**Hand-over: driverless police patrol robot**

I visited a specialist builder of security vehicles that sells to police forces through dealers. They want a driverless, four-wheeled outdoor patrol robot with a camera mast, for parks, car parks and station forecourts. It patrols alone, warns people, and shows the control room what is happening. Volume: 150 a year.

**Patrol**
- 2 m/s on paving.
- Ramps of 15 degrees, wet or dry; 50 mm steps; water 100 mm deep.
- Turns round in a passage 2 m wide.
- Seven hours' patrol on 48 V at an average of 190 W, then unattended recharging within three hours.
- IP45, -20 to +55 °C.

**Size**
- At most 1,050 mm long, 700 mm wide for park gates, and 1,650 mm high with the cameras in any position.
- At most 130 kg, for the dealers' tail lifts.

**Seeing and being seen**
- Daylight and thermal cameras at least 1.2 m above the ground. They turn endlessly, and look from 40 degrees down to 80 degrees up.
- A fixed view all round at the same time.
- Red and blue warning lights, a message screen, and two-way speech.

**People**
- It must stop for people, and on touching anything. Stop functions to PL d of ISO 13849-1.
- A stop button within reach at both ends.
- A dead robot must roll by hand, but only for someone with a key.

**Dealers**
- They exchange the battery, the mast with its cameras, and the wheels with hand tools. They have stands and a trolley jack, but no crane.

**The builder**
- They have no hardened moulds and won't take any on at this volume.
- One welding bay and a few fitters do all the assembly, so large work should arrive at the line ready to bolt on.

---

## What the route asks of the wheels

I design for 110 kg, a weight of 1,079 N. A 15° ramp pulls back with 1,079 × sin 15° = 279 N, and rolling resistance at 2 % adds 21 N. On 316 mm wheels, two driven wheels need 300 / 2 × 0.158 = 23.7 N·m each.

A 50 mm step meets the tyre 47° round from its lowest point. Starting from rest, a driven wheel would need friction of tan 47° = 1.07, so steps have to be taken with a run.

## Turning in a two-metre passage

| Choice | Taken | Rejected, and why |
|---|---|---|
| Steering | Two driven front wheels at different speeds; free omni wheels behind | Steered front axle: the inner wheel must swing about 75°. Four fixed driven wheels: at a friction of 0.8, scrubbing takes about 26 N·m a wheel, against 12 on the ramp. Castors: a 316 mm wheel with 60 mm trail sweeps a 218 mm radius, and a well has 152 mm of width |
| Motor position | Upright, on a right-angle reducer | In line: 142 mm motor plus 56 mm axle stub, with 148 mm to the centreline |
| Head drive | Self-locking worms | Belts: they hold still only with a brake or constant current |
| Charging | 600 W coil behind the nose | Contacts: bare metal in spray and dirt |

The robot pivots about the middle of its front axle. Its tail then sweeps a radius of about 0.80 m.

## Drive and wheel bearings

Each front wheel has a 400 W, 3,000 rpm servo and a 20:1 reducer. That gives 150 rpm, or 2.5 m/s, which the drivers limit to 2 m/s. Rated torque at the wheel is 1.27 × 20 × 0.9 = 23 N·m and the peak is 69 N·m. A 15° ramp is therefore slightly over the continuous rating. The reducer is rated at 44 N·m, with a 70 N·m peak.

All four corners share one arm, bearing housing and hub. At the rear, a cap closes the place of the reducer.

I estimate a kerb blow at 2.8 kN per wheel. The two 6204 bearings stand 44 mm apart, with the tyre's middle 101 mm from the inner one. The outer bearing takes 2.8 × 101 / 44 = 6.4 kN, close to its static rating of about 6.6 kN. At 130 kg it would be 7.6 kN, so stronger bearings are needed. The 20 mm axle sees 2,800 × 57 / 785 = 203 MPa, of the 750 at which quenched and tempered 42CrMo4 yields. Daily rolling takes 24 MPa, or 72 with a notch factor of 3, of about 500 in fatigue.

## Keeping four wheels on the ground

On a rigid frame, a dip could lift one driven wheel and take half the drive with it. Each wheel therefore hangs on a trailing or leading arm with 24 mm of rise and 12 mm of droop. The damper stands halfway along the arm, so it carries twice the wheel's force: about 5.6 kN in a kerb blow. A polyurethane bump stop takes the end of that stroke.

## Weight forward, battery out below

Grip on a ramp depends on the load on the front wheels. The 17 kg battery lies between the axles, as far forward as its bay allows, and the computer and recorder stand over the drive motors. I estimate the centre of mass at 240 mm behind the front axle and 351 mm up.

- Nose uphill, the front wheels carry (360 cos 15° - 351 sin 15°) / 600 = 43 % of the weight. They need friction of at least 0.60.
- Tail uphill, they carry 73 % and need 0.35.

The frame is welded from 30 × 30 × 4 mm aluminium tube, and 4 mm walls close the battery's bay. The pack drops out on its belly plate, and a new one rises onto a plug-in connector.

## A mast that lifts off whole

The mast is a 96 × 3 mm tube. A push of about 360 N at the head, toward a rear wheel, tips the robot (1,079 × 0.44 / 1.316), and pushes in other directions do so sooner, so no steady push loads the mast more. At its foot that is 360 × 691 / 19,800 = 12.6 MPa. Six M8 bolts hold it, and all its leads meet in one connector that mates as the mast is set down. Straight ahead, 1,079 × 0.24 / 1.316 = 197 N tips the robot, perhaps onto a child. With a mast 70 mm taller, 187 N would do it, so the ring's cameras stand at 1,206 mm, just above the 1.2 m that the brief asks of daylight cameras. That is still too easy a push. The front wheels must be further forward, as far as the brief allows; the push that it then stands, on ramps too, is to be worked out. Moved 100 mm, the front wheels carry only 439 / 700 = 63 % of the weight with the tail uphill, and need friction of 0.41. Sideways, 1,079 × 0.257 / 1.316 = 211 N tips it whatever the wheelbase, so the track must grow too, as far as the edges leave room.

Four 110° cameras in a ring cover the full circle. Above them, a slip ring lets the head pan endlessly. Each worm drive gives 1.8 N·m. The tilting parts weigh about 2.4 kg, and even 20 mm off balance they need only 0.5 N·m. A tolerance ring slips at 3.5 N·m, before a hand can break a tooth.

## Keeping water out of a shell that opens

Five ABS panels form the shell. They come off in order: the hood, then nose and tail, then the sides. Foam strips close the joints above the frame, and the wheel wells drain freely. One fan blows in through a filter in the tail. The other draws air through the computer's fins and out at the left side.

No cable shows outside. Motor leads and brake cables hang in loops that follow the arms, and the head's leads rise inside the mast.

The nose carries the message screen and the deck a microphone. Speakers sit in the tail and the strobes on the hood.

## Stopping, and rolling when dead

Rubber safety edges stand at both ends, 26 mm deep in front and 18 mm behind. They can absorb a stop only from low speed, so the safety controller allows 0.3 m/s ahead and 0.2 m/s astern. It permits 2 m/s ahead only while lidar and ultrasonic sensors both report a clear way.

Spring brakes of 2 N·m hold at least 40 N·m at each wheel. Going down 15°, about 56 N·m a wheel would tip the robot forward, so stronger brakes would do harm. The motors' 69 N·m peak could tip it too, so the drivers must hold braking, and drive in reverse, to 40 N·m. At 130 kg that leaves 506 / 130 - 2.5 = 1.4 m/s² on this ramp: a stop from 0.3 m/s takes 32 mm, so the 26 mm front edge must be deeper, or the speed there lower.

A T-handle behind a keyed flap frees both brakes through cables. Its 18 mm pull exceeds the 11.6 mm that the brake levers need. It springs back when let go, since with one that latched the robot could run away down a ramp. At 446 mm above the ground it is too low to walk with, so it is held by a 0.7 m strap with a hand loop, which lies folded behind the flap.

## Making 150 a year

| Pieces | Material | Process | What it asks of the shape |
|---|---|---|---|
| Hood, nose, sides, tail | ABS | Thermoformed, routed | Draft, rounded edges |
| Collar, locker, duct, laps | PA12 | Powder printed | Open cavities, so powder runs out |
| Lidar pedestal | Resin | Printed | Undercuts allowed |
| Frame | 6063-T6 tube | Sawn, drilled, welded | Square cuts |
| Plates, bay walls | 5052-H32 | Laser cut | Flat, few bends |
| Arms, bumper carriers | S355 | Laser cut, welded | Room for weld beads |
| Axles; hubs | 42CrMo4; C45 | Turned | Standard keys |
| Rim halves | 5052-H32 | Spun | One profile, used four times |
| Head cheeks, pod caps | 6061-T6 | Milled | Few set-ups |
| Pod tubes | 6063-T6 | Own extrusion | Screw ports in the section |
| Worms; worm wheels | Stainless 303; bronze | Turned; hobbed | Thread run-out |

Motors, reducers, dampers, tyres, omni wheels, battery, sensors and lamps are bought.

## Order of work

The frame is welded and coated, then takes the four corners, the wired tray and the battery. Shelves and mast plate follow, then panels, bumpers, lidar and hood, and then the wheels. Mast and head are built and wired on the bench and go on last, as one unit.

For service, the collar slides up to bare the mast bolts. With the mast off and four screws out, the hood lifts away.

## Check against the brief

| Target | Verdict |
|---|---|
| Length, width | Met: 950 and 632 mm |
| Height | Met: 1,377 mm level, 1,407 mm at the worst tilt |
| 130 kg | Met by estimate as drawn: 110 kg. The larger pack, the stronger motors and bearings, the scanner and the edges have 20 kg to share, which is to be checked; the ramp and step tests must carry them |
| 2 m/s | Met on the level: the motors reach 2.5 m/s |
| 15° ramp | Dry: over rated torque, 28 N·m a wheel at 130 kg against 23, so stronger motors are needed, and then a test. Wet, nose first: missed. Reversing up needs far less grip, so the navigation must do so on every steep ramp, but at 0.2 m/s; the grip in the wet is to be tested |
| 50 mm step | From rest: missed. With a run: to be tested, with the arms and bearings; if stopped there, it backs off first |
| 100 mm water | To be tested: the screw heads under the battery stand at 111 mm, but dip to about 86 mm when the arms are fully up |
| 2 m passage | Met as drawn: 1.6 m. With the front wheels forward and edges all round, up to 2 × √(0.87² + 0.35²) = 1.9 m: to be tested |
| Seven hours | 1,440 / 190 = 7.6 h from a new, warm battery. At -20 °C: missed, as LiFePO4 loses more than the 8 % to spare there. A larger, heavier pack is needed, sized by a test in that cold and for ageing, and a longer bay if it grows by more than a fifth |
| 190 W average | Not shown: units rated at 150 W in all, and 21 × 2 = 42 W for rolling at 2 m/s, exceed it before losses. Their hours of use must be worked out, and the pack sized to suit |
| Recharge in three hours | 1,440 / 600 = 2.4 h before the final taper; to be tested, with the larger pack too, and from -20 °C, where it must be warmed before it takes charge. Above 1,800 Wh, the coil must be stronger |
| IP45, temperature range | To be tested; fan openings and heat in sun are the doubts, and the heat must be worked out first |
| Camera height and sweep | Met: 1,206 mm and more; -45° to +90°, endless pan |
| All-round view | Met: four 110° cameras, 440° in all |
| Lights, screen, speech | Met for two strobes and an 11.6 inch screen; both speakers face astern, so speech ahead is to be tested |
| Stop functions to PL d | The controller is rated so; the whole chain must be validated |
| Stopping for people | Missed above 0.3 m/s: neither sensor is safety-rated. The safety edges also leave the wheels and the robot's sides bare. A safety-rated outdoor scanner must release 2 m/s, and edges must run all round, outside the wheels but within 700 mm, and unbolt where a wheel comes off, with turns slowed to suit |
| Stop buttons | Nose deck: in reach at 636 mm, but must be red, not bare steel. Tail: missed, at 446 mm against the 600 mm of IEC 60204-1; it must move up to the hood's deck |
| Rolling by key | Key: met. The push needed against the reducers' drag, with the strap held, is to be tested |
| Dealer exchange | Met for battery and wheels; lifting the mast by hand is to be tried |
| No hardened moulds | Met, but the pod tubes' extrusion die is hardened: the builder is to be asked, or the tubes milled |
| Ready to bolt on | Met for corners, tray, panels and mast. Welding and fitting hours for 150 a year: to be worked out |

The model below doesn't yet have the front wheels further forward, the larger pack, the scanner, the edges all round or the other changes named above. Its release waits for them all.

design.py (build123d, millimetres) builds the pieces and their assembly, and ends with product, the parts list, where each made piece names the folder of its shop programs. Its other words: bodies: what moves as one, the first standing still; joins: how the copies of a body hold; joints: a tree, each at 0 in the pose drawn; stops: copies that meet at the end of a range; loops: pins that close a linkage; couples: gears, screws, belts and cables; rolls: how it runs on the floor; springs: their two ends; cables: drawn only; order: each copy with the way it comes from, and how far; show: about six seconds of the product at work; along: threaded on before the wire is fixed; bends: pressed aside as the other moves; yearly: how many are made in a year; spec: the ratings, loads, sizes and flows of such a product; drives: what moves each axis; tools: tool points with their payload. Part 1 of 6:

FILE: design.py
"""Police patrol robot: two driven front wheels, two omni wheels, lidar, camera mast and pan-tilt head.

The nose points to -x and the robot's left side to -y. Chassis and shell pieces are drawn where they stand;
pieces of the running gear, the mast and the head are drawn about their own axis.
"""
from functools import cache
from math import acos, asin, atan2, cos, degrees, hypot, pi, radians, sin, sqrt, tan

from build123d import *


def slope(angle):
    return tan(radians(angle))


def polar(r, angle):
    return r * cos(radians(angle)), r * sin(radians(angle))


def ring_of(r, count, start=0):
    return [polar(r, start + 360 * k / count) for k in range(count)]


def groove(r, root, z, width):
    """Four points of a half section: a groove about z, from the face at r to its root."""
    return (r, z - width / 2), (root, z - width / 2), (root, z + width / 2), (r, z + width / 2)


def grid_of(dx, dy, x=0, y=0):
    return [(x + i * dx / 2, y + j * dy / 2) for i, j in ((-1, -1), (1, -1), (1, 1), (-1, 1))]


# ---------------------------------------------------------------- main sizes
AXLE_X, WHEEL_R = 300, 158
MAST_X, LIDAR_X = -114, -296
PAN_POSE = 27

# ---------------------------------------------------------------- shell
WALL, SEAM = 4, 1  # formed ABS, and the gap between two panels
DRAFT, CHEEK_DRAFT = 2, 1.2  # so that the panels leave their tools
SIDE_Y, WELL_Y, SKIRT_Z = 244, 164, 145
NOSE_X, CHIN_X, TAIL_X = -447, -428, 452
NOSE_DECK = (-208, 640)  # a point of the nose's deck, which falls toward the front
DISPLAY_FOOT_Z, DISPLAY_LEAN = 458, 21
CHIN_TOP_Z, CHIN_FOOT_Z = 364, 340
BIB_X, BIB_Y, BIB_Z, BIB_FLARE = -446, 138, 320, 25
ARCH_Z, ARCH_R, ARCH_FLARE, SKIRT_X = 387, 135, 14, (-96, 114)
BULGES = (((-366, -184), (-352, -214), 296), ((214, 384), (244, 372), 268))  # foot, top and height, over the struts
BULGE_Y, BULGE_FLARE = 186, (27, 45)
SCOOP_AT, SCOOP_SIZE, SCOOP_DEPTH = (8, 199), (188, 38), 3
EDGE_R, RIM_R, ROOT_R = 8, 9, 7
FRONT_SEAM_X, REAR_SEAM_X, CHEEK_SEAM = -378, 396, (-195, 398)
NOSE_FACET = (8, 14)  # along both edges of the nose's deck: across and down
SIDE_TOP_Z, TAIL_TOP_Z = 545, 556
# a strip on each end of a side panel laps behind nose and tail: lap, thickness; its foam's width, free and squeezed thickness
LAP, LAP_T, LAP_FOAM, LAP_GAP = 12, 3, (10, 4), 2.7
LAP_FOOT_Y = 223  # along the cheek it stands on the arch's roof, this far in
LAP_SCREW_X, LAP_SCREW_Z = (CHEEK_SEAM[0] - 20, REAR_SEAM_X + 20), 505  # behind the wings
AXLE_NOTCH = (84, 226)  # width and top
HOOD_FRONT, HOOD_FALL, HOOD_LEAN = (-208, 655), 2, 19
HOOD_TIP = (106, 274, 283)
HOOD_BACK = (458, 564)
HOOD_SHOULDER = ((-208, 243, 655), (428, 204, 633), (458, 264, 564))
HOOD_EDGE_R = 10
CREASE, CREASE_SIZE = ((-205, 611), (444, 548.5)), (2, 0.8)  # a fine line under each shoulder: x, z of its ends; width and depth
WING = ((-320, 460), (-288, 460), (-288, 420, 34), (112, 277, 14), (148, 345, 100), (212, 389, 100), (354, 392, 8), (442, 505, 8),
        (500, 505), (500, 200), (-400, 200))  # what is trimmed off: x, z, radius
WING_Y, BACK_EDGE_Z = 226, 506
FINGER_NOTCHES, FINGER_D = ((-110, BACK_EDGE_Z - 1), (110, BACK_EDGE_Z - 1)), 24  # y, z in the back's lower edge
LIP_GAP = 2.2  # between the front lip's edge and the nose
MAST_HOLE, GNSS_X, GNSS_D = 144, 6, 80
STROBE_X, STROBE_Y, STROBE_SIZE, STROBE_GASKET, LENS_SCREWS = 248, 100, (112, 196), 2, grid_of(64, 140)
GLASS_SIZE, GLASS_UP, LCD_SIZE = (458, 174, 3), 97, (268, 158, 6)  # GLASS_UP: its middle, up the slope from the foot
LCD_WINDOW, TAPE_T = (290, 163), 1
STRIP_Z, STRIP_SIZE, HEADLAMP_Y, HEADLAMP_SIZE = 402, (326, 36), 104, (72, 20)
SONAR_Z, SONAR_EYES, SONAR_D, SONAR_FACE = 421, ((0, -12.5), (0, 12.5)), 21, (51, 26)
SONAR_NOSE_Y, SONAR_CHEEK_X, SONAR_HIP_X = 203, -394, 427
DOCK_AT, DOCK_EYES, DOCK_EYE_D = (-66.5, 443), ((-12.5, 0), (12.5, 0)), 5
BUTTON_AT, BUTTON_HOLE, MIC_AT, MIC_HOLE = (-328, -160), 19.4, (-308, 175), 52
MIC_PORT_R, MIC_SLOT_SAG = 37, 3
LIDAR_HOLE, LIDAR_HOLE_R = (108, 108), 12
COAMING, COAMING_BLOCK = (28, 3, 10), (71.5, 56)  # round that hole: height, wall, foot; back and width of its screw block
FAN_AT, VENT_D = (-135, 470), 76  # the outlet, behind the hood's left wing
# a recess in the tail keeps its controls behind the safety edge: floor, corner radius, depth, flare, height of the middle
RECESS, RECESS_R, RECESS_DEPTH, RECESS_FLARE, RECESS_Z = (322, 96), 14, 24, 15, 446
RECESS_X, SWITCH_HOLE = TAIL_X - RECESS_DEPTH, 22.3
LOCKER_Y, STOP_Y, INLET_Y, FILTER = -73, 36, 112, (84, 10)
# brake release, isolator and reset stand in a locker: outside, corner, wall; its back and mouth from the recess's floor
LOCKER, LOCKER_R, LOCKER_WALL, LOCKER_Z = (146, 80), 5, 4, (-30, 22)
LOCKER_ROOM, LOCKER_FLANGE, LOCKER_SCREWS = tuple(side - 2 * LOCKER_WALL for side in LOCKER), (170, 90), grid_of(158, 52)
RELEASE_AT, ISOLATOR_AT, RESET_AT, LOCK_AT = (36, 0), (-45, 0), (-8, -16), (-8, 13)
FLAP_Z, FLAP_T, FLAP_PLAY, KNUCKLE_R, FLAP_PIN = 13, 4, 0.5, 4, (3, 16)  # FLAP_Z: its outer face
FLAP_AXIS = (KNUCKLE_R + FLAP_PLAY - LOCKER_ROOM[1] / 2, FLAP_Z - KNUCKLE_R)
FLAP_SWING = round(90 + degrees(asin(FLAP_PLAY / (LOCKER_Z[1] - FLAP_AXIS[1]))))  # until it lies on the locker's sill
LOCK, LOCK_CAM, KEEPER = (19, 16, 16), (22, 14, 2), 7  # thread, flats, length; reach, width, thickness; the rib that it catches
SPEAKERS_AT, GRILLE_D, GRILLE_PITCH = ((-75, 255), (75, 255)), 5, 9  # y, z on the tail
WING_SEAL_X, WING_SEAL_Z, WING_SEAL = (-238, 448), 533, (22, 16, 2)  # a 20 mm bulb as squeezed, and its wall
TAIL_SEAL, TAIL_SEAL_Z = (464, 10, 3.5), 550

SKIN_SCREWS = {"nose": ((-395, 335), (-395, 200)), "side": ((-355, 335), (-200, 335), (215, 335), (375, 335), (-145, 235), (145, 235)),
               "tail": ((420, 335), (420, 200))}  # x, z in the wells
LIP_SCREW_Y, LIP_SCREW_Z, TAIL_SCREW_Y, TAIL_SCREW_Z = 120, 646.5, 170, 532
INSERTS, LIP_LUG_BACK = {3: (4, 4), 4: (5, 8)}, 9.6  # outside and length of the brass inserts; from the lip's face
SONAR_TAIL_Y, BUMPER_LEAD_Z = 195, {"Front": 160, "Rear": 168}
FAN_PITCH, SPEAKER_PITCH, STROBE_SCREWS, STROBE_FOOT_D = 71.5, 66, ((0, -60), (0, 60)), 12
STROBE_GASKET_FREE = 2.5  # squeezed by a fifth when the feet seat
PEDESTAL_R, PEDESTAL_BACK, PEDESTAL_STEP_Z, PEDESTAL_TOP_Z, PRINT_WALL = 95, 82, 692, 742, 2
LIDAR_D, LIDAR_Z, LIDAR_H, LIDAR_WINDOW = 100, 711, 104, (30, 93)
LIDAR_CAP = ((0, 33), (23.5, 33), (24, 32.5), (24, 30.7), (34, 28.8, 60), (68, 15, 3), (69, 7.5, 2), (54, 1, 3), (53.5, -3), (50.4, -3),
             (50.4, 0.4), (46, 0.4), (46, 16), (24, 27), (0, 27))
CAP_SCREWS, CAP_POST = ring_of(18, 3, 60), 27
# radius and front of its foot; its screws, across and above the deck, and how far back their heads lie
PEDESTAL_FOOT, PEDESTAL_SCREWS, PEDESTAL_SCREW_X = (94, -78), ((-18, 20), (18, 20)), 82.5
FOOT_FOAM, FOOT_GAP = 2, 1.4  # the strip under the collar; the gap under collar and pedestal
PEDESTAL_FOAM, PEDESTAL_GROOVE = 5, 2.3  # the strip under the pedestal, and the depth of its groove
COLLAR_D, COLLAR_TOP_Z, COLLAR_SCREW_Z = 152, 680, 663
O_RING, COLLAR_O_RING, SQUEEZE, GROOVE_WIDTH = (100, 2), (95, 2.5), 0.2, 1.3  # bore and cord; squeeze and groove in cords
O_RING_GROOVE = ((1 - SQUEEZE) * O_RING[1], GROOVE_WIDTH * O_RING[1])  # depth from the mating face, and width
LIDAR_SEAL_Z, COLLAR_SEAL_Z = 737.5, 674
LIP_SEAL, LIP_SEAL_Z = (4, 3), 510  # width and free thickness; the height of its ends, on the cheeks

# ---------------------------------------------------------------- frame
TUBE, TUBE_WALL = 30, 4
RIVET_NUTS = {5: (7, 13), 6: (9, 15)}  # body and length as set
RAIL_Y, RAIL_Z, FLOOR_Z, END_LOW_Z, TOP_RAIL_Z = 145, 335, 135, 159, 598
END_X, BAY_X, MAST_POST_X = (-395, 420), 140, (-245, 15)
FRAME_Y, FRAME_TOP_Z = RAIL_Y + TUBE / 2, RAIL_Z + TUBE / 2
FLOOR_SCREW_Y, TRAY_SCREW_Y, RECEIVER_SCREW_Y, PLATE_SCREW_X = 100, 115, 85, (-205, -15)
POST_SCREW_Z = SKIN_SCREWS["nose"][1][1]
TUBE_HOLES_ASIDE = {"Bay post": SKIN_SCREWS["side"][-1][0] - BAY_X}  # off the middle, so that the screw's head clears the well's blend
TUBES = {  # length, and holes for rivet nuts as (face, distance from the end, thread)
    "Main rail": (END_X[1] - END_X[0] + TUBE, [("+X", x - END_X[0] + TUBE / 2, 5) for row in SKIN_SCREWS.values()
                                               for x, z in row if z == RAIL_Z]),
    "Cross tube": (2 * RAIL_Y - TUBE, [(face, RAIL_Y - TUBE / 2 + s * y, 5) for face, y in (("+X", TRAY_SCREW_Y), ("-Y", RECEIVER_SCREW_Y))
                                       for s in (-1, 1)]),
    "Low cross tube": (2 * FRAME_Y, [(face, FRAME_Y + s * y, d) for face, y, d in (("+X", FLOOR_SCREW_Y, 6), ("+Y", RECEIVER_SCREW_Y, 5))
                                     for s in (-1, 1)]),
    "Floor rail": (2 * BAY_X - TUBE, []),
    "Bay post": (RAIL_Z - FLOOR_Z - TUBE, [("+X", (RAIL_Z - FLOOR_Z - TUBE) / 2, 5)]),
    "End post": (RAIL_Z - END_LOW_Z - TUBE, [("+X", POST_SCREW_Z - END_LOW_Z - TUBE / 2, 5)]),
    "Mast post": (TOP_RAIL_Z - RAIL_Z - TUBE, []),
    "Strut stub": (TUBE, []),  # backs the clevis where it stands out from the rail
    "Top rail": (MAST_POST_X[1] - MAST_POST_X[0] + TUBE, [("+X", x - MAST_POST_X[0] + TUBE / 2, 6) for x in PLATE_SCREW_X]),
}
PLATE_T, MAST_PLATE_T, BAY_WALL_T = 6, 12, 4
TRAY_X, TRAY_Y, TRAY_Z = (-201, 447), 129, FRAME_TOP_Z + PLATE_T
MAST_PLATE_Z = TOP_RAIL_Z + TUBE / 2 + MAST_PLATE_T
# battery, charge receiver and both shelves stand as far forward as they can, so that the driven wheels keep their grip on 15 degrees
BATTERY, BATTERY_X, BATTERY_THREAD = (200, 254, 216), -23, 16
BATTERY_SCREWS, BATTERY_TOP_Z = grid_of(160, 190, BATTERY_X), FLOOR_Z - TUBE / 2 + BATTERY[2]
BATTERY_PLUG_AT, BATTERY_PIN, BATTERY_POCKET = (-42, 42), (58, 24), 12  # the pack is raised onto a connector that hangs through the tray
TRAY_GROMMET, GROMMET_D, BOWDEN_GROMMET, BOWDEN_GROMMET_D = (372, 0), 32, (-178, 0), 18
TRAY_BEAD, CORNER_FOAM = (6, 4), (34, 28, 16)  # sealant along the tray's edges; a block between each end of a main rail and the shell
# over the wheel motors
COWL_T, COWL_X, COWL_TOP_Z = 4, (END_X[0] + TUBE / 2, TRAY_X[0] - 1), 428
COWL_Y, COWL_GROMMETS = RAIL_Y - TUBE / 2 - COWL_T, ((-106, 400), (-53, 400), (106, 400))
SHELF_X, SHELF_WING_X, SHELF_WING_Y, SHELF_WINDOW = (-402, -268), (-360, -282), 219, (80, 140)  # two, on the cowl
SHELF_POSTS, SHELF_H = grid_of(90, 232, sum(SHELF_WING_X) / 2), 82
LOW_SHELF_Z, TOP_SHELF_Z = COWL_TOP_Z + PLATE_T, COWL_TOP_Z + 2 * PLATE_T + SHELF_H
# the outlet fan draws through a duct from the left end of the computer's fins, which two foam strips make into a tunnel
FAN, FAN_GASKET, FIN_FOAM = (80, 25), (6, 4), (10, 20)  # side and depth; free and squeezed; width and free height
DUCT_WALL, DUCT_Z, DUCT_FACE_Y = 2, (471, TOP_SHELF_Z - PLATE_T), WALL + FAN[1] + FAN_GASKET[1] - SIDE_Y
DUCT_X, DUCT_Y, PLENUM = (-400, -284), (-222, -FRAME_Y - 1, -92.5), 90  # its head; outer side, inner side, mouth; the box before the fan
DUCT_SLOT, DUCT_WINDOW = ((64, 10), (-321, -163)), ((30, 40), (-380, -170))  # size and middle: over the converter, and up to the top shelf
DUCT_SCREWS = [(DUCT_SLOT[1][0] + x, DUCT_SLOT[1][1]) for x in (-26, 26)]  # reached through that slot
COWL = ((-430, FRAME_TOP_Z + COWL_T / 2), (COWL_X[0] + COWL_T / 2, FRAME_TOP_Z + COWL_T / 2),
        (COWL_X[0] + COWL_T / 2, COWL_TOP_Z - COWL_T / 2), (COWL_X[1] - COWL_T / 2, COWL_TOP_Z - COWL_T / 2),
        (COWL_X[1] - COWL_T / 2, FRAME_TOP_Z))
SILL = ((-110, 0), (-91, 78, 8), (109, 78, 8), (128, 0))  # closes the skirt between the wells, but for a draining gap
BUFFER, PLATE_BUFFERS = (16, 20, 10), ((-15, -66), (-15, 66))  # under the hood, for a hand that leans on it: across, high, stud
COLLAR_BUFFER, COLLAR_BUFFERS = (16, 25, 10), ((-150, -76), (-150, 76))  # with that pair, they hold the deck up against the collar's foam
HOOD_POSTS, HOOD_POST_H = ((260, -120), (260, 120)), 260
RECEIVER, RECEIVER_PLUG = (30, 220, 132), ((32, 45), (-66, -42), (270, 290))
LIDAR_PLATE, LIDAR_SCREWS, LIDAR_FEET = (94, 6), grid_of(44, 36), grid_of(80, 80)
BUMPER_Z, BUMPER_H, BUMPER_SCREWS = END_LOW_Z - TUBE / 2, 30, ((0, -FLOOR_SCREW_Y), (0, FLOOR_SCREW_Y))
BUMPERS = {"Front": (52, 280, 12, 26), "Rear": (33, 300, 33, 18)}  # reach from the cross tube, length, height of the middle, depth
JACK_PAD, STRAP_SLOT, STRAP_SLOTS = (30, 14, 6), (44, 9), ((20, -50), (20, 50))  # under the frame's corners; for a tow or lifting strap

# ---------------------------------------------------------------- suspension
PIVOT_X, PIVOT_D, LUG_T, LUG_Y = 176, 12, 10, (75, 155)
ARM_T, ARM_Y, EAR_Y, ARM_TUBE = 10, 143, 101, (24, 65)
ARM_AXLE, ARM_EYE = (AXLE_X - PIVOT_X, WHEEL_R - FLOOR_Z), (62, 17)  # from the pivot
ARM_HEEL, ARM_HEEL_R = (1.5, 0), 19  # the plate's round end is set off from the pivot, to clear the fillet weld of the outer lug
ARM_RANGE = (-5.5, 11.5)
STRUT_L, STRUT_Y, STRUT_EYE_W, SPRING_Z, SPRING_D = 150, 122, 31.6, (53, 124), (42, 30)
BUMP_STOP = (22, 8, 25)  # on the damper's rod, it takes a kerb's blow before the piston bottoms: outside, bore, length
CLEVIS = (40, 30, 4, 30)  # channel width, legs, wall, length
STRUT_X, STRUT_Z = PIVOT_X + ARM_EYE[0], FLOOR_Z + ARM_EYE[1]
BUSH = (16, 22, 20, 2)  # outside, flange, length, flange thickness

# ---------------------------------------------------------------- hubs and drives, with z outward from the arm's face
HUB_Y, PILOT_D, FLANGE_D = ARM_Y + ARM_T / 2, 50, 88
FLANGE_SCREWS = ring_of(35, 4, 45)
WHEEL_BEARING, BEARING_Z, SEAL_Z = (20, 28.6, 47, 14), (4, 48), 68  # 6204
AXLE_SEAL = (52, 28, 7)
HOUSING = ((20, -4), (24.5, -4), (24.98, -3.5), (24.98, 0), (44, 0), (44, 7.5), (43.5, 8), (29, 8), (29, 75.5), (28.5, 76), (26.5, 76),
           (26, 75), (26, SEAL_Z), (24, SEAL_Z), (23.5, SEAL_Z - 1), (23.5, 63.85), (24.75, 63.85), (24.75, 62), (23.5, 62), (23.5, 4),
           (20, 4))
AXLE_THREAD, AXLE_RELIEF = (17, 115, 125), (15.4, 113)  # M17 x 1, from and to; diameter and start
# the seal's lip climbs the 18 degree ramp beside the bearing shoulder, as DIN 3760 asks
AXLE = ((0, 125), (8, 125), (8.5, 124.5), (8.5, 115), (7.7, 115), (7.7, 113), (9.5, 113), (9.99, 112.5), (9.99, 79), (13.5, 79), (14, 78.5),
        (14, 66), (12.7, 62), (9.99, 62), (9.99, 4), (9.5, 4), (9.5, 2.7), (9.99, 2.7), (9.99, -2))
STUB_D, STUB_END = 19, -56
AXLE_STUB, REAR_AXLE_END = ((9.49, -3), (9.49, STUB_END + 1), (8.8, STUB_END), (0, STUB_END)), ((9, -3), (0, -3))
HUB_KEY, DRIVE_KEY = (6, 28, 96, 6.5), (6, 45, -31, 6)  # width, length, middle, seat's floor from the axis
HUB = ((10.5, 79), (19.5, 79), (20, 79.5), (20, 97), (47.5, 97), (48, 97.5), (48, 108.5), (47.5, 109), (19.95, 109), (19.95, 114.5),
       (19.45, 115), (10, 115), (10, 79.5))
END_CAP = ((0, -23), (43.5, -23), (44, -22.5), (44, -10), (24.98, -10), (24.98, -6.5), (24.5, -6), (0, -6))
RATIO, BEVEL_Z, MOTOR_Y, MOTOR_L = 20, -104, 64, 142
# the brake's hand release, on the motor's inner side: the brake is free after 14 degrees, or 11.6 of the handle's travel
LEVER_Y, LEVER_Z, LEVER_L, LEVER_LUG_Z = (31, 35), 100, 48, (46, 52)
RELEASE_TRAVEL, RELEASE_DEPTH, RELEASE_BAR = 18, 58, (26, 36)  # the bar leaves room for fingers under it
LEVER_SWING = round(degrees(asin(RELEASE_TRAVEL / LEVER_L)))
RELEASE_STRAP, STRAP_FOLDED = (15, 1.2), ((-26, 30), (7, 25))  # webbing: width and thickness; x and y of its folds, above the bar
BOWDEN_D, BOWDEN_WIRE, BOWDEN_R, BOWDEN_SEAT, BOWDEN_PITCH = 5, 1.5, 80, 8, 6.4  # sheath, wire, bends, depth of its stops, spacing
ADJUSTER = (-12, 10, 20)  # tip, end of the thread and mouth, from the lug's face

# ---------------------------------------------------------------- wheels
WEB_Z, RIM_T, WHEEL_BOLTS, SPOKES, SPOKE_SCREW_R = 109, 3, ring_of(40, 4, 45), (90, 210, 330), 54
RIM = ((20.1, 1.5), (66, 1.5), (74.7, 20), (74.7, 38.5), (85, 38.5))  # middle of the sheet; 6 inch bead seat
# half section, 4.00-6; the rim grips its beads
TYRE = ((74.6, 26), (74.6, 38, 3), (88, 38, 4), (104, 49, 30), (132, 51, 30), (149, 38, 16), (153, 0))
TYRE_RIB = (3, 103, 122)  # round both sidewalls: its width, the tyre's width over it, and its radius
TREAD_ROWS, TREAD_COUNT = ((157.7, 0, 0), (156.4, 17, 7), (152.6, 33.5, 20), (143.5, 45.5, 52)), 40  # radius, offset, lean
OMNI_Z, ROLLERS, ROLLER_AXIS_R, ROLLER_SPAN, ROLLER_GROOVES = 104, 12, 120, (-8, 66), (6, 21, 36, 51)
COVER_D, COVER_T, TRIM_T, COVER_POSTS = 160, 5, 3, {"Front": 45, "Rear": 20}
FRONT_SPOKE_POSE = -15

# ---------------------------------------------------------------- mast
MAST_D, MAST_WALL, MAST_BOLTS, MAST_SONAR_Z = 96, 3, ring_of(60, 6), 1069
MAST_PILOT, MAST_DOWEL = 72, polar(60, 30)
MAST_FLANGE = ((22.2, -4), (35, -4), (35.9, -3), (35.9, 0), (69.5, 0), (70, 0.5), (70, 11.5), (69.5, 12), (48.8, 12), (48.3, 11.5),
               (48.3, 4), (22.2, 4))
# all leads of mast and head end in one connector, which mates as the mast is set down; z from the mast plate
MAST_PLUG = ((0, -30), (18, -30), (20, -28), (20, -7), (33, -7), (33, -4), (22, -4), (22, 14), (0, 14))
MAST_SOCKET = ((0, -42), (26, -42), (26, -15), (50, -15), (50, -12), (22.5, -12), (20.2, -15), (20.2, -30), (0, -30))
MAST_PLUG_SCREWS, MAST_SOCKET_SCREWS = ring_of(27.5, 4, 45), ring_of(43, 4, 45)
BAND_Z, RING_Z, RING_H, RING_D, RING_BORE = 1143, 1165, 73, 120, 104
BAND_FLOOR, BAND_H, BAND_SEAL_Z, NECK_SEAL_Z = 15, 29, 25.5, -7
SEAL_ROOT_R = RING_BORE / 2 - O_RING_GROOVE[0]
MAST_SEAM = 25  # the weld lies this far under the band, clear of its seat, and is dressed flush before coating
MAST_L = BAND_Z - MAST_SEAM - MAST_PLATE_Z - 4
# welded into the tube: the band is centred on it, clocked by a dowel, and drawn down by three cone points in seats
MAST_TOP = ((42, -MAST_SEAM - 10), (44.2, -MAST_SEAM - 10), (44.8, -MAST_SEAM - 9), (44.8, -MAST_SEAM), (48, -MAST_SEAM), (48, 1.5),
            (46.97, 1.5), (46.97, BAND_FLOOR - 1), (46.2, BAND_FLOOR), (37, BAND_FLOOR), (37, -3), (42, -8))
SPIGOT_R, BAND_SCREWS, BAND_SCREW_Z, BAND_SEAT_Z, BAND_DOWEL, RING_DOWEL = 46.97, (0, 120, 240), 8, 7.7, (0, 42), (0, 56)
BAND_STEP, TIE_HEAD_Z = RING_Z - BAND_Z, BAND_FLOOR + 6
BAND = ((48.9, 0), (61, 0), (62, 1), (62, BAND_STEP - 1), (61, BAND_STEP), (51.9, BAND_STEP),
        *groove(51.9, SEAL_ROOT_R, BAND_SEAL_Z, O_RING_GROOVE[1]), (51.9, BAND_H - 0.5), (51.4, BAND_H), (18, BAND_H), (18, BAND_FLOOR),
        (47, BAND_FLOOR), (47, 3), (47.6, 2), (48.9, 2))
RING = ((52.5, 0), (60, 0), (60, RING_H - 2), (58, RING_H), (52.5, RING_H), (52, RING_H - 0.5), (52, 0.5))
# its top falls outward from the seal, so that no water stands under the pan hub
NECK = ((11, -12), (51.4, -12), (51.9, -11.5), *groove(51.9, SEAL_ROOT_R, NECK_SEAL_Z, O_RING_GROOVE[1]), (51.9, 0), (54, 0), (54, 0.8),
        (23, 12), (21.5, 12), (21, 11.5), (21, 8), (18, 8), (18, -5), (11, -5))
NECK_Z = RING_Z + RING_H
WINDOW_Z, WINDOW, WINDOW_R, WINDOWS = 1206, (38, 26), 55.5, 8  # as low as daylight cameras may stand
TIE_SCREWS, CARRIER_SCREWS, SPINDLE_SCREWS = ring_of(40, 4, 45), ring_of(40, 2), ring_of(15.5, 4, 45)
CARRIER, RING_CAMERA_SCREWS = (48, 52), ((-14, -14), (14, 14))
RING_LEAD_R, LAMP_LEADS = 11, ((-14.5, 4), (-12, 4))  # where the leads of the ring pass the band

# ---------------------------------------------------------------- head: z = 0 under its floor
HEAD_Z, TILT_Z, HEAD_X, HEAD_H, HEAD_R = NECK_Z + 20, 58, 60.5, 115.5, 12
FLOOR_T, CHEEK_Y, CHEEK_T, SHEET_T = 8, 44, 9, 1.5
POD_Y, POD, POD_WALL, POD_SIDE, POD_R, POD_CAP_T = 95, (98, 80, 94), 3, 5, 6, 11
GASKET_T, GASKET_GAP, POD_LAND_D = 1, 0.8, 6  # the caps seat on a land round each screw
POD_SCREWS, CAMERA_SCREW_X, LENS_Z = grid_of(67, 81), 25, -3
SHIELD_L, SHIELD_SCREWS = 140, ((-30, 33), (30, 33))
SHIELD = ((-POD[1] / 2, 57.5), (POD[1] / 2 + SHEET_T / 2, 57.5), (POD[1] / 2 + SHEET_T / 2, 19))
HEAD_COVER = tuple((s * (HEAD_X + SHEET_T / 2), z) for s, z in ((-1, 0), (-1, HEAD_H + SHEET_T / 2), (1, HEAD_H + SHEET_T / 2), (1, 0)))
WIPER_AT, WIPER_FLAT, WIPER_SCREW_Z, WIPER_SWEEP = (-20, 33), 1.2, 8.5, 70
HEAD_VENT_Z, HEAD_VENT_HOLE = 60, 6

# ---------------------------------------------------------------- inside the head
HEAD_BEARING, HEAD_SEAT, PAN_BEARING_Z = (17, 19.9, 26, 5), 26.02, (-23, 3)  # 6803, bonded in its seat
FOAM, FOAM_GAP = (3, 2), 1.4  # the strip under the head's cover, and the depth of its rebate
TILT_RANGE, TILT_STOP_R, TILT_SLOT = (-45, 90), 33, (8, 2.5, 2)  # a screw's head on each pod runs in a slot: width, depth, degrees to spare
# each worm wheel sits on a tolerance ring, which slips before a hand can break a tooth
CLUTCH_ROOT, CLUTCH_Z, CLUTCH_W, WHEEL_BORE = 15.6, 18, 8, 17.04
PAN_HUB = ((13.5, -23), (15.3, -23), (16, -22), (16, -5), (51.5, -5), (52, -4.5), (52, 0), (15.98, 0), (15.98, 7.5), (15.5, 8), (13.3, 8),
           (HEAD_SEAT / 2, 7.7), (HEAD_SEAT / 2, 3), (11.7, 3), (11.7, -18), (HEAD_SEAT / 2, -18), (HEAD_SEAT / 2, -22.5))
PAN_SKIRT = ((52.04, -0.2), (54, -0.2), (54, -15.5), (53.3, -15.5), (50, -7), (50, -5), (52.04, -5))  # drips 3 clear of the neck
PAN_SPINDLE = ((4.5, -36), (20, -36), (20, -32), (10.98, -32), (10.98, -25.5), (9.9, -24.4), (9.9, -23), (8.49, -23),
               *groove(8.49, CLUTCH_ROOT / 2, FLOOR_T + CLUTCH_Z, CLUTCH_W + 0.2), (8.49, 31.5), (8, 32), (6.25, 32), (6.25, 12), (4.5, 12))
# each pod slides onto a plain end, and two cone points in drilled seats clock and clamp it
POD_BORE, POD_RIB, POD_SEAT_Y, POD_SEAL_Y, POD_O_RING, SHAFT_END = 17, (11, 24), 61.5, 57, (15, 1), 65
POD_SEAL_ROOT, POD_SEAL_W = POD_BORE / 2 - (1 - SQUEEZE) * POD_O_RING[1], GROOVE_WIDTH * POD_O_RING[1]
POD_TAP_X = 21  # a clearance hole leads to this far from the axis
TILT_SHAFT = ((6, -SHAFT_END), (7.8, -SHAFT_END), (8.49, 1 - SHAFT_END), *groove(8.49, POD_SEAL_ROOT, -POD_SEAL_Y, POD_SEAL_W),
              *groove(8.49, CLUTCH_ROOT / 2, CLUTCH_Z - CHEEK_Y, CLUTCH_W + 0.2), (8.49, -20), (10, -20), (10, 44), (8.49, 44),
              *groove(8.49, POD_SEAL_ROOT, POD_SEAL_Y, POD_SEAL_W), (8.49, SHAFT_END - 1), (7.8, SHAFT_END), (6, SHAFT_END))
SHAFT_FLAT, SHAFT_SLOT, SHAFT_SLOT_Y = 7.5, (28, 10), -7  # the pods' leads go in here with their plugs on
TILT_SEAL, CHEEK_WEB_D, CHEEK_DOWELS = (23, 17, 3), 21, ((-25, FLOOR_T / 2), (25, FLOOR_T / 2))
DOWEL_HOLE, DOWEL_SLOT = 3.02, (5, 3.04)  # each cheek is set by its front dowel, in a hole, and levelled by the rear one, in a slot
FLOOR_BEAD, HUB_O_RING = 1.5, (32, O_RING[1])  # sealant in a rebate along each cheek, and an O-ring round the hub's register
HUB_SEAL_D = HUB_O_RING[0] + 2 * O_RING_GROOVE[1]
COUPLER, COUPLER_AT = (22, 14, 8), (36, 72)  # on the left cheek, between the slip ring's Ethernet leads and the pods'
PAN_HUB_SCREWS, CHEEK_SCREW_X, HEAD_COVER_X, HEAD_COVER_Y = ring_of(36, 4), 45, 38, 50
MODULE, WHEEL_TEETH, WORM_D, WHEEL_Z = 0.8, 50, 12, (16, 24)
WORM_PITCH, WORM_OFFSET, WORM_Z = pi * MODULE, (WORM_D + MODULE * WHEEL_TEETH) / 2, sum(WHEEL_Z) / 2
LEAD_ANGLE, BACKLASH = degrees(atan2(MODULE, WORM_D)), 0.04
WORM_TIP_R, WORM_ROOT_R = WORM_D / 2 + MODULE, WORM_D / 2 - 1.25 * MODULE
WORM_BEARING, WORM_BEARING_Z = (10, 12.9, 19, 5), 20.8  # 6800, which takes the thrust off the motor
WORM_GROOVE = WORM_PITCH / 2 + BACKLASH - 2.5 * MODULE * tan(radians(20))  # width at the root
WORM_THREAD_Z, WORM_NECK_R, WORM_HUB_Z = 8, 4.8, 13  # half the thread's length; its run-out, and where that ends
WORM_CHAMFER = WORM_TIP_R - WORM_NECK_R  # both ends of the thread are chamfered to below its root, so that it leaves no feather edge
WORM = ((2.5, -WORM_THREAD_Z), (WORM_NECK_R, -WORM_THREAD_Z), (WORM_TIP_R, WORM_CHAMFER - WORM_THREAD_Z),
        (WORM_TIP_R, WORM_THREAD_Z - WORM_CHAMFER), (WORM_NECK_R, WORM_THREAD_Z), (WORM_NECK_R, WORM_HUB_Z), (WORM_TIP_R, WORM_HUB_Z),
        (WORM_TIP_R, 20), (6.3, 20), (6.3, WORM_BEARING_Z), (4.99, WORM_BEARING_Z), (4.99, 25.3), (4.7, 25.6), (2.5, 25.6))
HOME_R, HOME_H, HOME_SCREW_Z, WORM_SCREW_Z = 13, 12, 6.5, 16.5  # the collar that holds the bearing and carries the home magnet
HOME_COLLAR = ((8.8, 0), (9.9, 0), (9.9, 1), (HOME_R, 1), (HOME_R, HOME_H), (8.51, HOME_H), (8.51, 0.3))
WORM_WHEEL = ((9, HOME_H), (HOME_R, HOME_H), (HOME_R, WHEEL_Z[0]), (20.8, WHEEL_Z[0]), (20.8, WHEEL_Z[1]), (9, WHEEL_Z[1]),
              (WHEEL_BORE / 2, WHEEL_Z[1] - 1), (WHEEL_BORE / 2, HOME_H + 1))
STEPPER, STEPPER_X, STEPPER_SCREWS = (35, 31), 28, grid_of(26, 26)  # NEMA 14
# angle: foot, upright, the foot's wall, length
MOUNT, MOUNT_T, MOUNT_FEET, HOME_SCREW = (40, 40, 3, 35), 8, ((14, -38), (-8, -38)), (0, 26)
# diameter and floor: way for the worm, bearing, motor's pilot
MOUNT_BORES = ((16.5, STEPPER_X - MOUNT_T), (WORM_BEARING[2] + 0.02, WORM_BEARING_Z), (22.1, STEPPER_X - 2))
HEAD_BOARD, HEAD_BOARD_AT, HEAD_BOARD_HOLES = (46, 100), (-36, 59.5), grid_of(38, 92)
HEAD_PLUGS = {"supply": (19, -4), "thermal pod": (19, 6.5), "zoom pod": (19, 18), "pan motor": (-7, -45), "pan sensors": (7, -45),
              "tilt motor": (-7, 45), "tilt sensors": (7, 45)}

# ---------------------------------------------------------------- electrics
UNITS = {  # case size, the level it stands on, places as x, y and turn
    "Servo driver": ((108, 84, 38), TRAY_Z, ((-128, -56, 180), (-128, 56, 0))),
    "Battery plug": ((70, 32, 24), TRAY_Z, ((*BATTERY_PLUG_AT, 90),)),
    "Inertial unit": ((40, 36, 22), TRAY_Z, ((-5, 40, 90),)),
    "Precharger": ((58, 36, 24), TRAY_Z, ((58, 10, 0),)),
    "Main fuse": ((52, 28, 30), TRAY_Z, ((58, 46, 0),)),
    "Contactor": ((60, 46, 62), TRAY_Z, ((58, 92, 0),)),
    "Fuse box": ((150, 60, 36), TRAY_Z, ((138, 0, 90),)),
    "Safety controller": ((156, 70, 45), TRAY_Z, ((212, 0, 90),)),
    "Brake resistor": ((100, 40, 20), TRAY_Z, ((290, 0, 90),)),
    "Navigation computer": ((184, 124, 66), LOW_SHELF_Z, ((-338, 0, -90),)),
    "Converter 24 V": ((84, 72, 34), LOW_SHELF_Z, ((-321, -163, -90),)),
    "Converter 12 V": ((84, 72, 34), LOW_SHELF_Z, ((-321, 163, -90),)),
    "Video recorder": ((160, 100, 44), TOP_SHELF_Z, ((-328, 0, -90),)),
    "Router": ((84, 70, 26), TOP_SHELF_Z, ((-321, -163, 90),)),
    "Ethernet switch": ((84, 70, 28), TOP_SHELF_Z, ((-321, 163, -90),)),
    "Satellite antenna": ((36, 50, 13), MAST_PLATE_Z, ((GNSS_X, 0, 0),)),
}
PLUG, PLUG_OUT, PLUG_PITCH, PLUG_Z = 12, 16, 18, 13  # a keyed plug's side, and how far it stands out; a side row's height
PLUGS = {  # rows on the top (0: one row along the side), their middle, and what each plug carries
    "Servo driver": (2, (9, 13), "motor, encoder, plus, minus, encoder tap, resistor, safe, CAN in, CAN out"),
    "Battery plug": (1, (0, 0), "CAN, minus, plus"),
    "Inertial unit": (1, (0, 0), "board"),
    "Precharger": (2, (0, 0), "coil, safety, load, line"),
    "Contactor": (0, (0, 0), "coil, mirror"),
    "Fuse box": (3, (-18, 0), "to 24 V, from 24 V, charger, plus, to 12 V, from 12 V, safety, board, router, head, lidar, switch, "
                              "computer, recorder, minus, left minus, right minus, display"),
    "Safety controller": (2, (0, 0), "reset, release, stop, rear edge, supply, precharger, mirror, field, left encoder, deck button, "
                                     "front edge, board, head, left driver, right driver, right encoder"),
    "Brake resistor": (1, (0, 0), "left, right"),
    "Navigation computer": (0, (0, 0), "field, microphone, Ethernet, display, mast, board, antenna, left speaker, right speaker, supply"),
    "Converter 24 V": (0, (21, 0), "in, out"),
    "Converter 12 V": (0, (-21, 0), "in, out"),
    "Video recorder": (0, (0, 0), "Ethernet, camera 1, camera 2, camera 3, camera 4, supply"),
    "Router": (1, (0, -20), "supply, Ethernet"),
    "Ethernet switch": (2, (0, 0), "recorder, router, lidar, supply, computer, mast"),
}
EAR, EAR_T, STUD_H = 12, 3, 8
BOARD, BOARD_AT, BOARD_HOLES, BOARD_T, BOARD_POST = (150, 104), (23, -62), grid_of(140, 94) + [(0, -47), (0, 47)], 1.6, 8
CHASSIS_PLUGS = {"supply": (58, 42), "safety": (41, 45), "battery": (27, 45), "charger": (13, 45), "inertial": (-15, 45),
                 "drivers": (-35, 45), "computer": (58, -45), "strobes": (44, -45), "fans": (29, -45), "headlamps": (12, -45),
                 "mast": (-17, -45), "rear sonar": (-37, -45), "front sonar": (-54, -45)}
SCREW_HEADS = {"ISO4762": {3: (5.5, 3), 4: (7, 4), 5: (8.5, 5), 6: (10, 6), 8: (13, 8)},
               "ISO7380": {3: (5.7, 1.65), 4: (7.6, 2.2), 5: (9.5, 2.75), 6: (10.5, 3.3)},
               "TAPPING": {2.2: (4.2, 1.8)}}
NUTS = {4: (7, 5), 8: (13, 9.2), 10: (16, 11.4)}
PITCH = {2: 0.4, 3: 0.5, 4: 0.7, 5: 0.8, 6: 1, 8: 1.25, 10: 1.5}
CLEAR, LEAD_IN, EDGE_BREAK = {3: 3.4, 4: 4.5, 5: 5.5, 6: 6.6, 8: 9}, 0.5, 0.5


# ================================================================ helpers
def outline(points):
    """A flat face through (x, y) or (x, y, corner radius) points."""
    with BuildSketch(mode=Mode.PRIVATE) as sketch:
        with BuildLine():
            Polyline(*[p[:2] for p in points], close=True)
        make_face()
        for p in points:
            if len(p) > 2 and p[2]:
                fillet(sketch.vertices().sort_by_distance((p[0], p[1], 0))[0], p[2])
    face = sketch.sketch.face()
    return face if face.normal_at().Z > 0 else -face


def block(x, y, z):
    """The box between three pairs of coordinates."""
    return Solid.make_box(abs(x[1] - x[0]), abs(y[1] - y[0]), abs(z[1] - z[0]), Plane((min(x), min(y), min(z))))


def side_view(y):
    """The plane at y whose own x and y are the product's x and z."""
    return Plane.XZ.offset(-y)


def front_view(x):
    """The plane at x whose own x and y are the product's y and z."""
    return Plane.YZ.offset(x)


def trim(planes, inset=0):
    """Cuts away what lies outside each plane, less the inset."""
    for plane in planes:
        split(bisect_by=plane.offset(-inset), keep=Keep.BOTTOM)


def facing(point, normal):
    return Plane(point, z_dir=normal)


def ridges(part, least=15):
    """The edges that stand out, where two faces meet at an angle."""
    owners = {}
    for face in part.faces():
        for edge in face.edges():
            owners.setdefault(edge, []).append(face)
    normals = {edge: [face.normal_at(edge @ 0.5) for face in faces] for edge, faces in owners.items() if len(faces) == 2}
    return ShapeList(edge for edge,
                     (a, b) in normals.items() if a.get_angle(b) > least and not part.is_inside(edge @ 0.5 + (a - b).normalized()))


def holes(points, d, z0, z1, plane=Plane.XY):
    """Plain holes along the plane's z."""
    add([Solid.make_cylinder(d / 2, abs(z1 - z0), Plane((x, y, min(z0, z1)))).moved(plane.location) for x, y in points], mode=Mode.SUBTRACT)


def tapped(points, d, z0, z1, plane=Plane.XY):
    """Blind threads from z0 to z1, with the core hole two pitches deeper."""
    holes(points, d, z0, z1, plane)
    holes(points, d - PITCH[d], z0, z1 + 2 * PITCH[d] * (1 if z1 > z0 else -1), plane)


def blind(points, d, z0, z1, plane=Plane.XY):
    """Holes from z0 to z1 that end in the drill's point."""
    holes(points, d, z0, z1, plane)
    add([Solid.make_cone(d / 2, 0, 0.3 * d, Plane((x, y, z1), z_dir=(0, 0, z1 - z0))).moved(plane.location) for x, y in points],
        mode=Mode.SUBTRACT)


def countersunk(points, d, z0, z1, plane=Plane.XY):
    """Holes for ISO 10642 screws, with their heads at z0."""
    holes(points, CLEAR[d], z0, z1, plane)
    add([Solid.make_cone(1.12 * d, d / 2, 0.62 * d, Plane((x, y, z0), z_dir=(0, 0, z1 - z0))).moved(plane.location) for x, y in points],
        mode=Mode.SUBTRACT)


def lead_in(points, d, z0, z1, plane=Plane.XY, size=LEAD_IN):
    """Chamfers the mouths, at z0, of holes that run toward z1."""
    add([Solid.make_cone(d / 2 + size, d / 2, size, Plane((x, y, z0), z_dir=(0, 0, z1 - z0))).moved(plane.location) for x, y in points],
        mode=Mode.SUBTRACT)


def cone_seat(d, r, pilot, plane):
    """A 90 degree seat of diameter d, in a round face of radius r, for a cone point."""
    holes([(0, 0)], pilot, r - d / 2 - 1.5, r, plane)
    add(Solid.make_cone(0, d / 2 + 1, d / 2 + 1, plane.offset(r - d / 2)), mode=Mode.SUBTRACT)


def boss(points, d, z0, z1, plane=Plane.XY):
    add([Solid.make_cylinder(d / 2, abs(z1 - z0), Plane((x, y, min(z0, z1)))).moved(plane.location) for x, y in points])


def layer(face, z0, z1, plane=Plane.XY, mode=Mode.ADD):
    """A flat face, extruded from z0 to z1 of the plane."""
    return extrude(plane.offset(z0) * face, amount=z1 - z0, dir=plane.z_dir, mode=mode)


def panel(width, height, r=0, at=(0, 0)):
    return outline([(x, y, r) for x, y in grid_of(width, height, *at)])


def stadium(length, width, at=(0, 0), turn=0):
    with BuildSketch(mode=Mode.PRIVATE) as sketch:
        with Locations(at):
            SlotOverall(length, width, rotation=turn)
    return sketch.sketch.face()


def turned(points, mode=Mode.ADD):
    """A half section of (r, z) points, revolved about z."""
    return revolve(Plane.XZ * outline(points), Axis.Z, mode=mode)


def sleeve(outside, inside, z0, z1):
    turned(((inside / 2, z0), (outside / 2, z0), (outside / 2, z1), (inside / 2, z1)))

def bent(points, t, r):
    """The section of a sheet of thickness t whose middle follows the points, bent to an inner radius r."""
    p = [Vector(q) for q in points]
    ways = [(b - a).normalized() for a, b in zip(p, p[1:])]
    sides = {1: [], -1: []}
    for q, u, v in zip(p, ways[:1] + ways, ways + ways[-1:]):
        mitre, turn = Vector(-u.Y - v.Y, u.X + v.X) / (1 + u.dot(v)), u.cross(v).Z
        for side, row in sides.items():
            corner = q + mitre * side * t / 2
            row.append((corner.X, corner.Y, 0 if abs(turn) < 1e-6 else r if turn * side > 0 else r + t))
    return outline(sides[1] + sides[-1][::-1])


def hull(a, ra, b, rb):
    """Two circles and their common tangents."""
    way, splay = degrees(atan2(b[1] - a[1], b[0] - a[0])), degrees(asin((rb - ra) / hypot(b[0] - a[0], b[1] - a[1])))
    on = lambda centre, r, angle: Vector(centre) + Vector(polar(r, way + angle))
    left, right = 90 + splay, -90 - splay
    return Face(Wire([Edge.make_line(on(a, ra, right), on(b, rb, right)),
                      Edge.make_three_point_arc(on(b, rb, right), on(b, rb, 0), on(b, rb, left)),
                      Edge.make_line(on(b, rb, left), on(a, ra, left)),
                      Edge.make_three_point_arc(on(a, ra, left), on(a, ra, 180), on(a, ra, right))]))


def hexagon(across):
    return outline(ring_of(across / sqrt(3), 6))


def radial(angle, z=0):
    """A plane through the axis whose z points outward at that angle and whose y points up."""
    return Plane((0, 0, z), x_dir=(*polar(1, angle + 90), 0), z_dir=(*polar(1, angle), 0))


# ================================================================ shell
def well_outline(way, y, inset):
    """The side view of a wheel well at y: way is -1 in front and 1 behind."""
    grow = inset / cos(radians(ARCH_FLARE)) - (SIDE_Y - y) * slope(ARCH_FLARE)
    x, z = SKIRT_X[way > 0] - way * grow, ARCH_Z + grow
    return side_view(y) * outline([(x, 0), (way * 600, 0), (way * 600, z), (x, z, ARCH_R + grow)])


def bulge_form(bulge, inset):
    """A raised pad in a wheel well, over the strut."""
    (foot0, foot1), (top0, top1), z = bulge
    with BuildPart(mode=Mode.PRIVATE) as pad:
        add(block((foot0 - 40, foot1 + 40), (WELL_Y - inset - 2, BULGE_Y - inset), (60, z + 60)))
        for a, b, flare in (((foot0 + 10, 60), (top0 + 10, z), BULGE_FLARE[0]), ((top0, z), (top1, z), BULGE_FLARE[1]),
                            ((top1, z), (foot1, 60), BULGE_FLARE[0])):
            way = (Vector(b) - Vector(a)).normalized()
            trim([facing((a[0], BULGE_Y, a[1]), (-way.Y, slope(flare), way.X))], inset)
        fillet(ridges(pad.part).filter_by(lambda e: e.center().Z > 61 and e.center().Y > WELL_Y - inset - 1), EDGE_R - inset)
    return pad.part


def bib_outline(x, inset):
    grow = (x - BIB_X) * slope(BIB_FLARE) - inset / cos(radians(BIB_FLARE))
    y, z = BIB_Y + grow, BIB_Z + grow
    return front_view(x) * outline([(-y, 60), (y, 60), (y, z, 22 + grow), (-y, z, 22 + grow)])


def recess_form(inset):
    """The hollow in the tail."""
    grow = inset * slope(45 - RECESS_FLARE / 2)
    floor = front_view(RECESS_X - inset) * panel(RECESS[0] + 2 * grow, RECESS[1] + 2 * grow, RECESS_R + grow, (0, RECESS_Z))
    with BuildPart(mode=Mode.PRIVATE) as recess:
        extrude(floor, amount=RECESS_DEPTH + 10, dir=(1, 0, 0), taper=-RECESS_FLARE)
        fillet(recess.faces().sort_by(Axis.X)[0].edges(), 3 + inset)
    return recess.part


def flank(x, side, z=0):
    """The plane of a cheek of the nose (x < 0) or a hip of the tail, at that place."""
    lean, root = (-slope(CHEEK_DRAFT), CHEEK_SEAM[0] + 20) if x < 0 else (slope(CHEEK_DRAFT), REAR_SEAM_X - 20)
    return Plane((x, side * (SIDE_Y - (x - root) * lean), z), x_dir=(-side, lean, 0), z_dir=(lean, side, 0))


def nose_facet(side):
    """The narrow facet between the nose's deck and a cheek."""
    (across, down), x = NOSE_FACET, NOSE_DECK[0]
    cheek, deck = flank(x, side), nose_deck(x)
    return facing((x, cheek.origin.Y - side * across, deck.origin.Z), cheek.z_dir * down + deck.z_dir * across)


@cache
def body_form(inset, end=0):
    """The body as one solid, on the outside (inset 0) or on the inside (inset WALL).

    For the nose (end -1) and the tail (end 1) the wheel wells are drafted.
    """
    lean, chin = radians(DISPLAY_LEAN), Vector(CHIN_FOOT_Z - CHIN_TOP_Z, 0, NOSE_X - CHIN_X).normalized()
    with BuildPart() as body:
        add(block((NOSE_X + inset, TAIL_X - inset), (inset - SIDE_Y, SIDE_Y - inset), (100, 700)))
        trim([facing((NOSE_DECK[0], 0, NOSE_DECK[1]), (-slope(DRAFT), 0, 1)),
              facing((NOSE_X, 0, DISPLAY_FOOT_Z), (-cos(lean), 0, sin(lean)))], inset)
        trim([flank(x, side) for x in (NOSE_X, TAIL_X) for side in (-1, 1)], inset)
        if end < 0:
            trim([nose_facet(side) for side in (-1, 1)], inset)
            under = block((-500, CHIN_X + inset), (-300, 300), (0, 450)).split(facing((CHIN_X, 0, CHIN_FOOT_Z), chin).offset(-inset))
            add(under.fillet(ROOT_R + inset, [under.edges().sort_by_distance((CHIN_X, 0, CHIN_FOOT_Z))[0]]), mode=Mode.SUBTRACT)
        for way in (-1, 1):
            well = Solid.make_loft([well_outline(way, y, inset).outer_wire() for y in (WELL_Y - inset, SIDE_Y + 10)], ruled=True)
            if way != -end:
                corners = well.faces().sort_by(Axis.Y)[0].edges().filter_by(lambda e: e.center().Z > 1 and abs(e.center().X) < 599)
                well = well.fillet(ROOT_R + inset, corners)
            if way == end:
                root = (END_X[way > 0] + way * TUBE / 2, WELL_Y, ARCH_Z)
                well = well.rotate(Axis(root, (0, 0, 1)), -way * CHEEK_DRAFT).rotate(Axis(root, (0, 1, 0)), -way * CHEEK_DRAFT)
            add([well, well.mirror(Plane.XZ)], mode=Mode.SUBTRACT)
        if end > 0:
            add(recess_form(inset), mode=Mode.SUBTRACT)
        fillet(ridges(body.part).filter_by(lambda e: e.center().Z > 101), EDGE_R - inset)
        for bulge in BULGES * (not end):
            pad = bulge_form(bulge, inset)
            add([pad, pad.mirror(Plane.XZ)])
            (x0, x1), _, z = bulge
            fillet(body.edges().filter_by(lambda e: abs(abs(e.center().Y) - WELL_Y + inset) < 0.01 and x0 - 15 < e.center().X < x1 + 15
                                          and 101 < e.center().Z < z + 30), ROOT_R + inset)
        bib = Solid.make_loft([bib_outline(x, inset).outer_wire() for x in (CHIN_X + inset + 2, BIB_X + inset)], ruled=True)
        add(bib.fillet(RIM_R - inset, bib.faces().sort_by(Axis.X)[0].edges().filter_by(lambda e: e.center().Z > 61)))
        if end < 0:
            fillet(body.edges().filter_by(lambda e: abs(e.center().X - CHIN_X - inset) < 0.01 and abs(e.center().Y) < BIB_Y + 10
                                          and 101 < e.center().Z < BIB_Z + 10), ROOT_R + inset)
        with BuildSketch(side_view(SIDE_Y - SCOOP_DEPTH - inset)):
            with Locations(SCOOP_AT):
                SlotOverall(*(size - 10 + 2 * inset * slope(15) for size in SCOOP_SIZE))
        scoop = extrude(amount=-SCOOP_DEPTH - 1, taper=-60, mode=Mode.PRIVATE)
        add([scoop, scoop.mirror(Plane.XZ)], mode=Mode.SUBTRACT)
    return body.part


@cache
def hood_form(inset):
    """The hood as a solid: deck, shoulder facets, leaning sides, front lip and tail facet."""
    a, b, c = (Vector(p) for p in HOOD_SHOULDER)
    shoulder = (b - a).cross(c - a)
    with BuildPart() as hood:
        add(block((-400, 500), (-300, 300), (240, 700)))
        trim([facing((HOOD_FRONT[0], 0, HOOD_FRONT[1]), (slope(HOOD_FALL), 0, 1)),
              facing((HOOD_FRONT[0], 0, HOOD_FRONT[1]), (-1, 0, slope(HOOD_LEAN))),
              facing((HOOD_BACK[0], 0, HOOD_BACK[1]), (1, 0, slope(DRAFT))), facing(c, (b.Z - c.Z, 0, c.X - b.X))], inset)
        for side in (-1, 1):
            trim([facing((0, side * HOOD_TIP[1], HOOD_TIP[2]), (0, side, slope(DRAFT))),
                  facing((a.X, side * a.Y, a.Z), (shoulder.X, side * shoulder.Y, shoulder.Z))], inset)
        fillet(hood.edges().filter_by(lambda e: e.center().Z > 241), HOOD_EDGE_R - inset)
    return hood.part


@cache
def body_shell(end=0):
    return body_form(0, end) - body_form(WALL, end)


def display_plane():
    """The display face: origin in the middle of the glass, x across the robot, z outward."""
    lean = radians(DISPLAY_LEAN)
    return Plane((NOSE_X + GLASS_UP * sin(lean), 0, DISPLAY_FOOT_Z + GLASS_UP * cos(lean)), x_dir=(0, -1, 0),
                 z_dir=(-cos(lean), 0, sin(lean)))


def nose_deck(x, y=0):
    return Plane((x, y, NOSE_DECK[1] + (x - NOSE_DECK[0]) * slope(DRAFT)), x_dir=(1, 0, slope(DRAFT)), z_dir=(-slope(DRAFT), 0, 1))
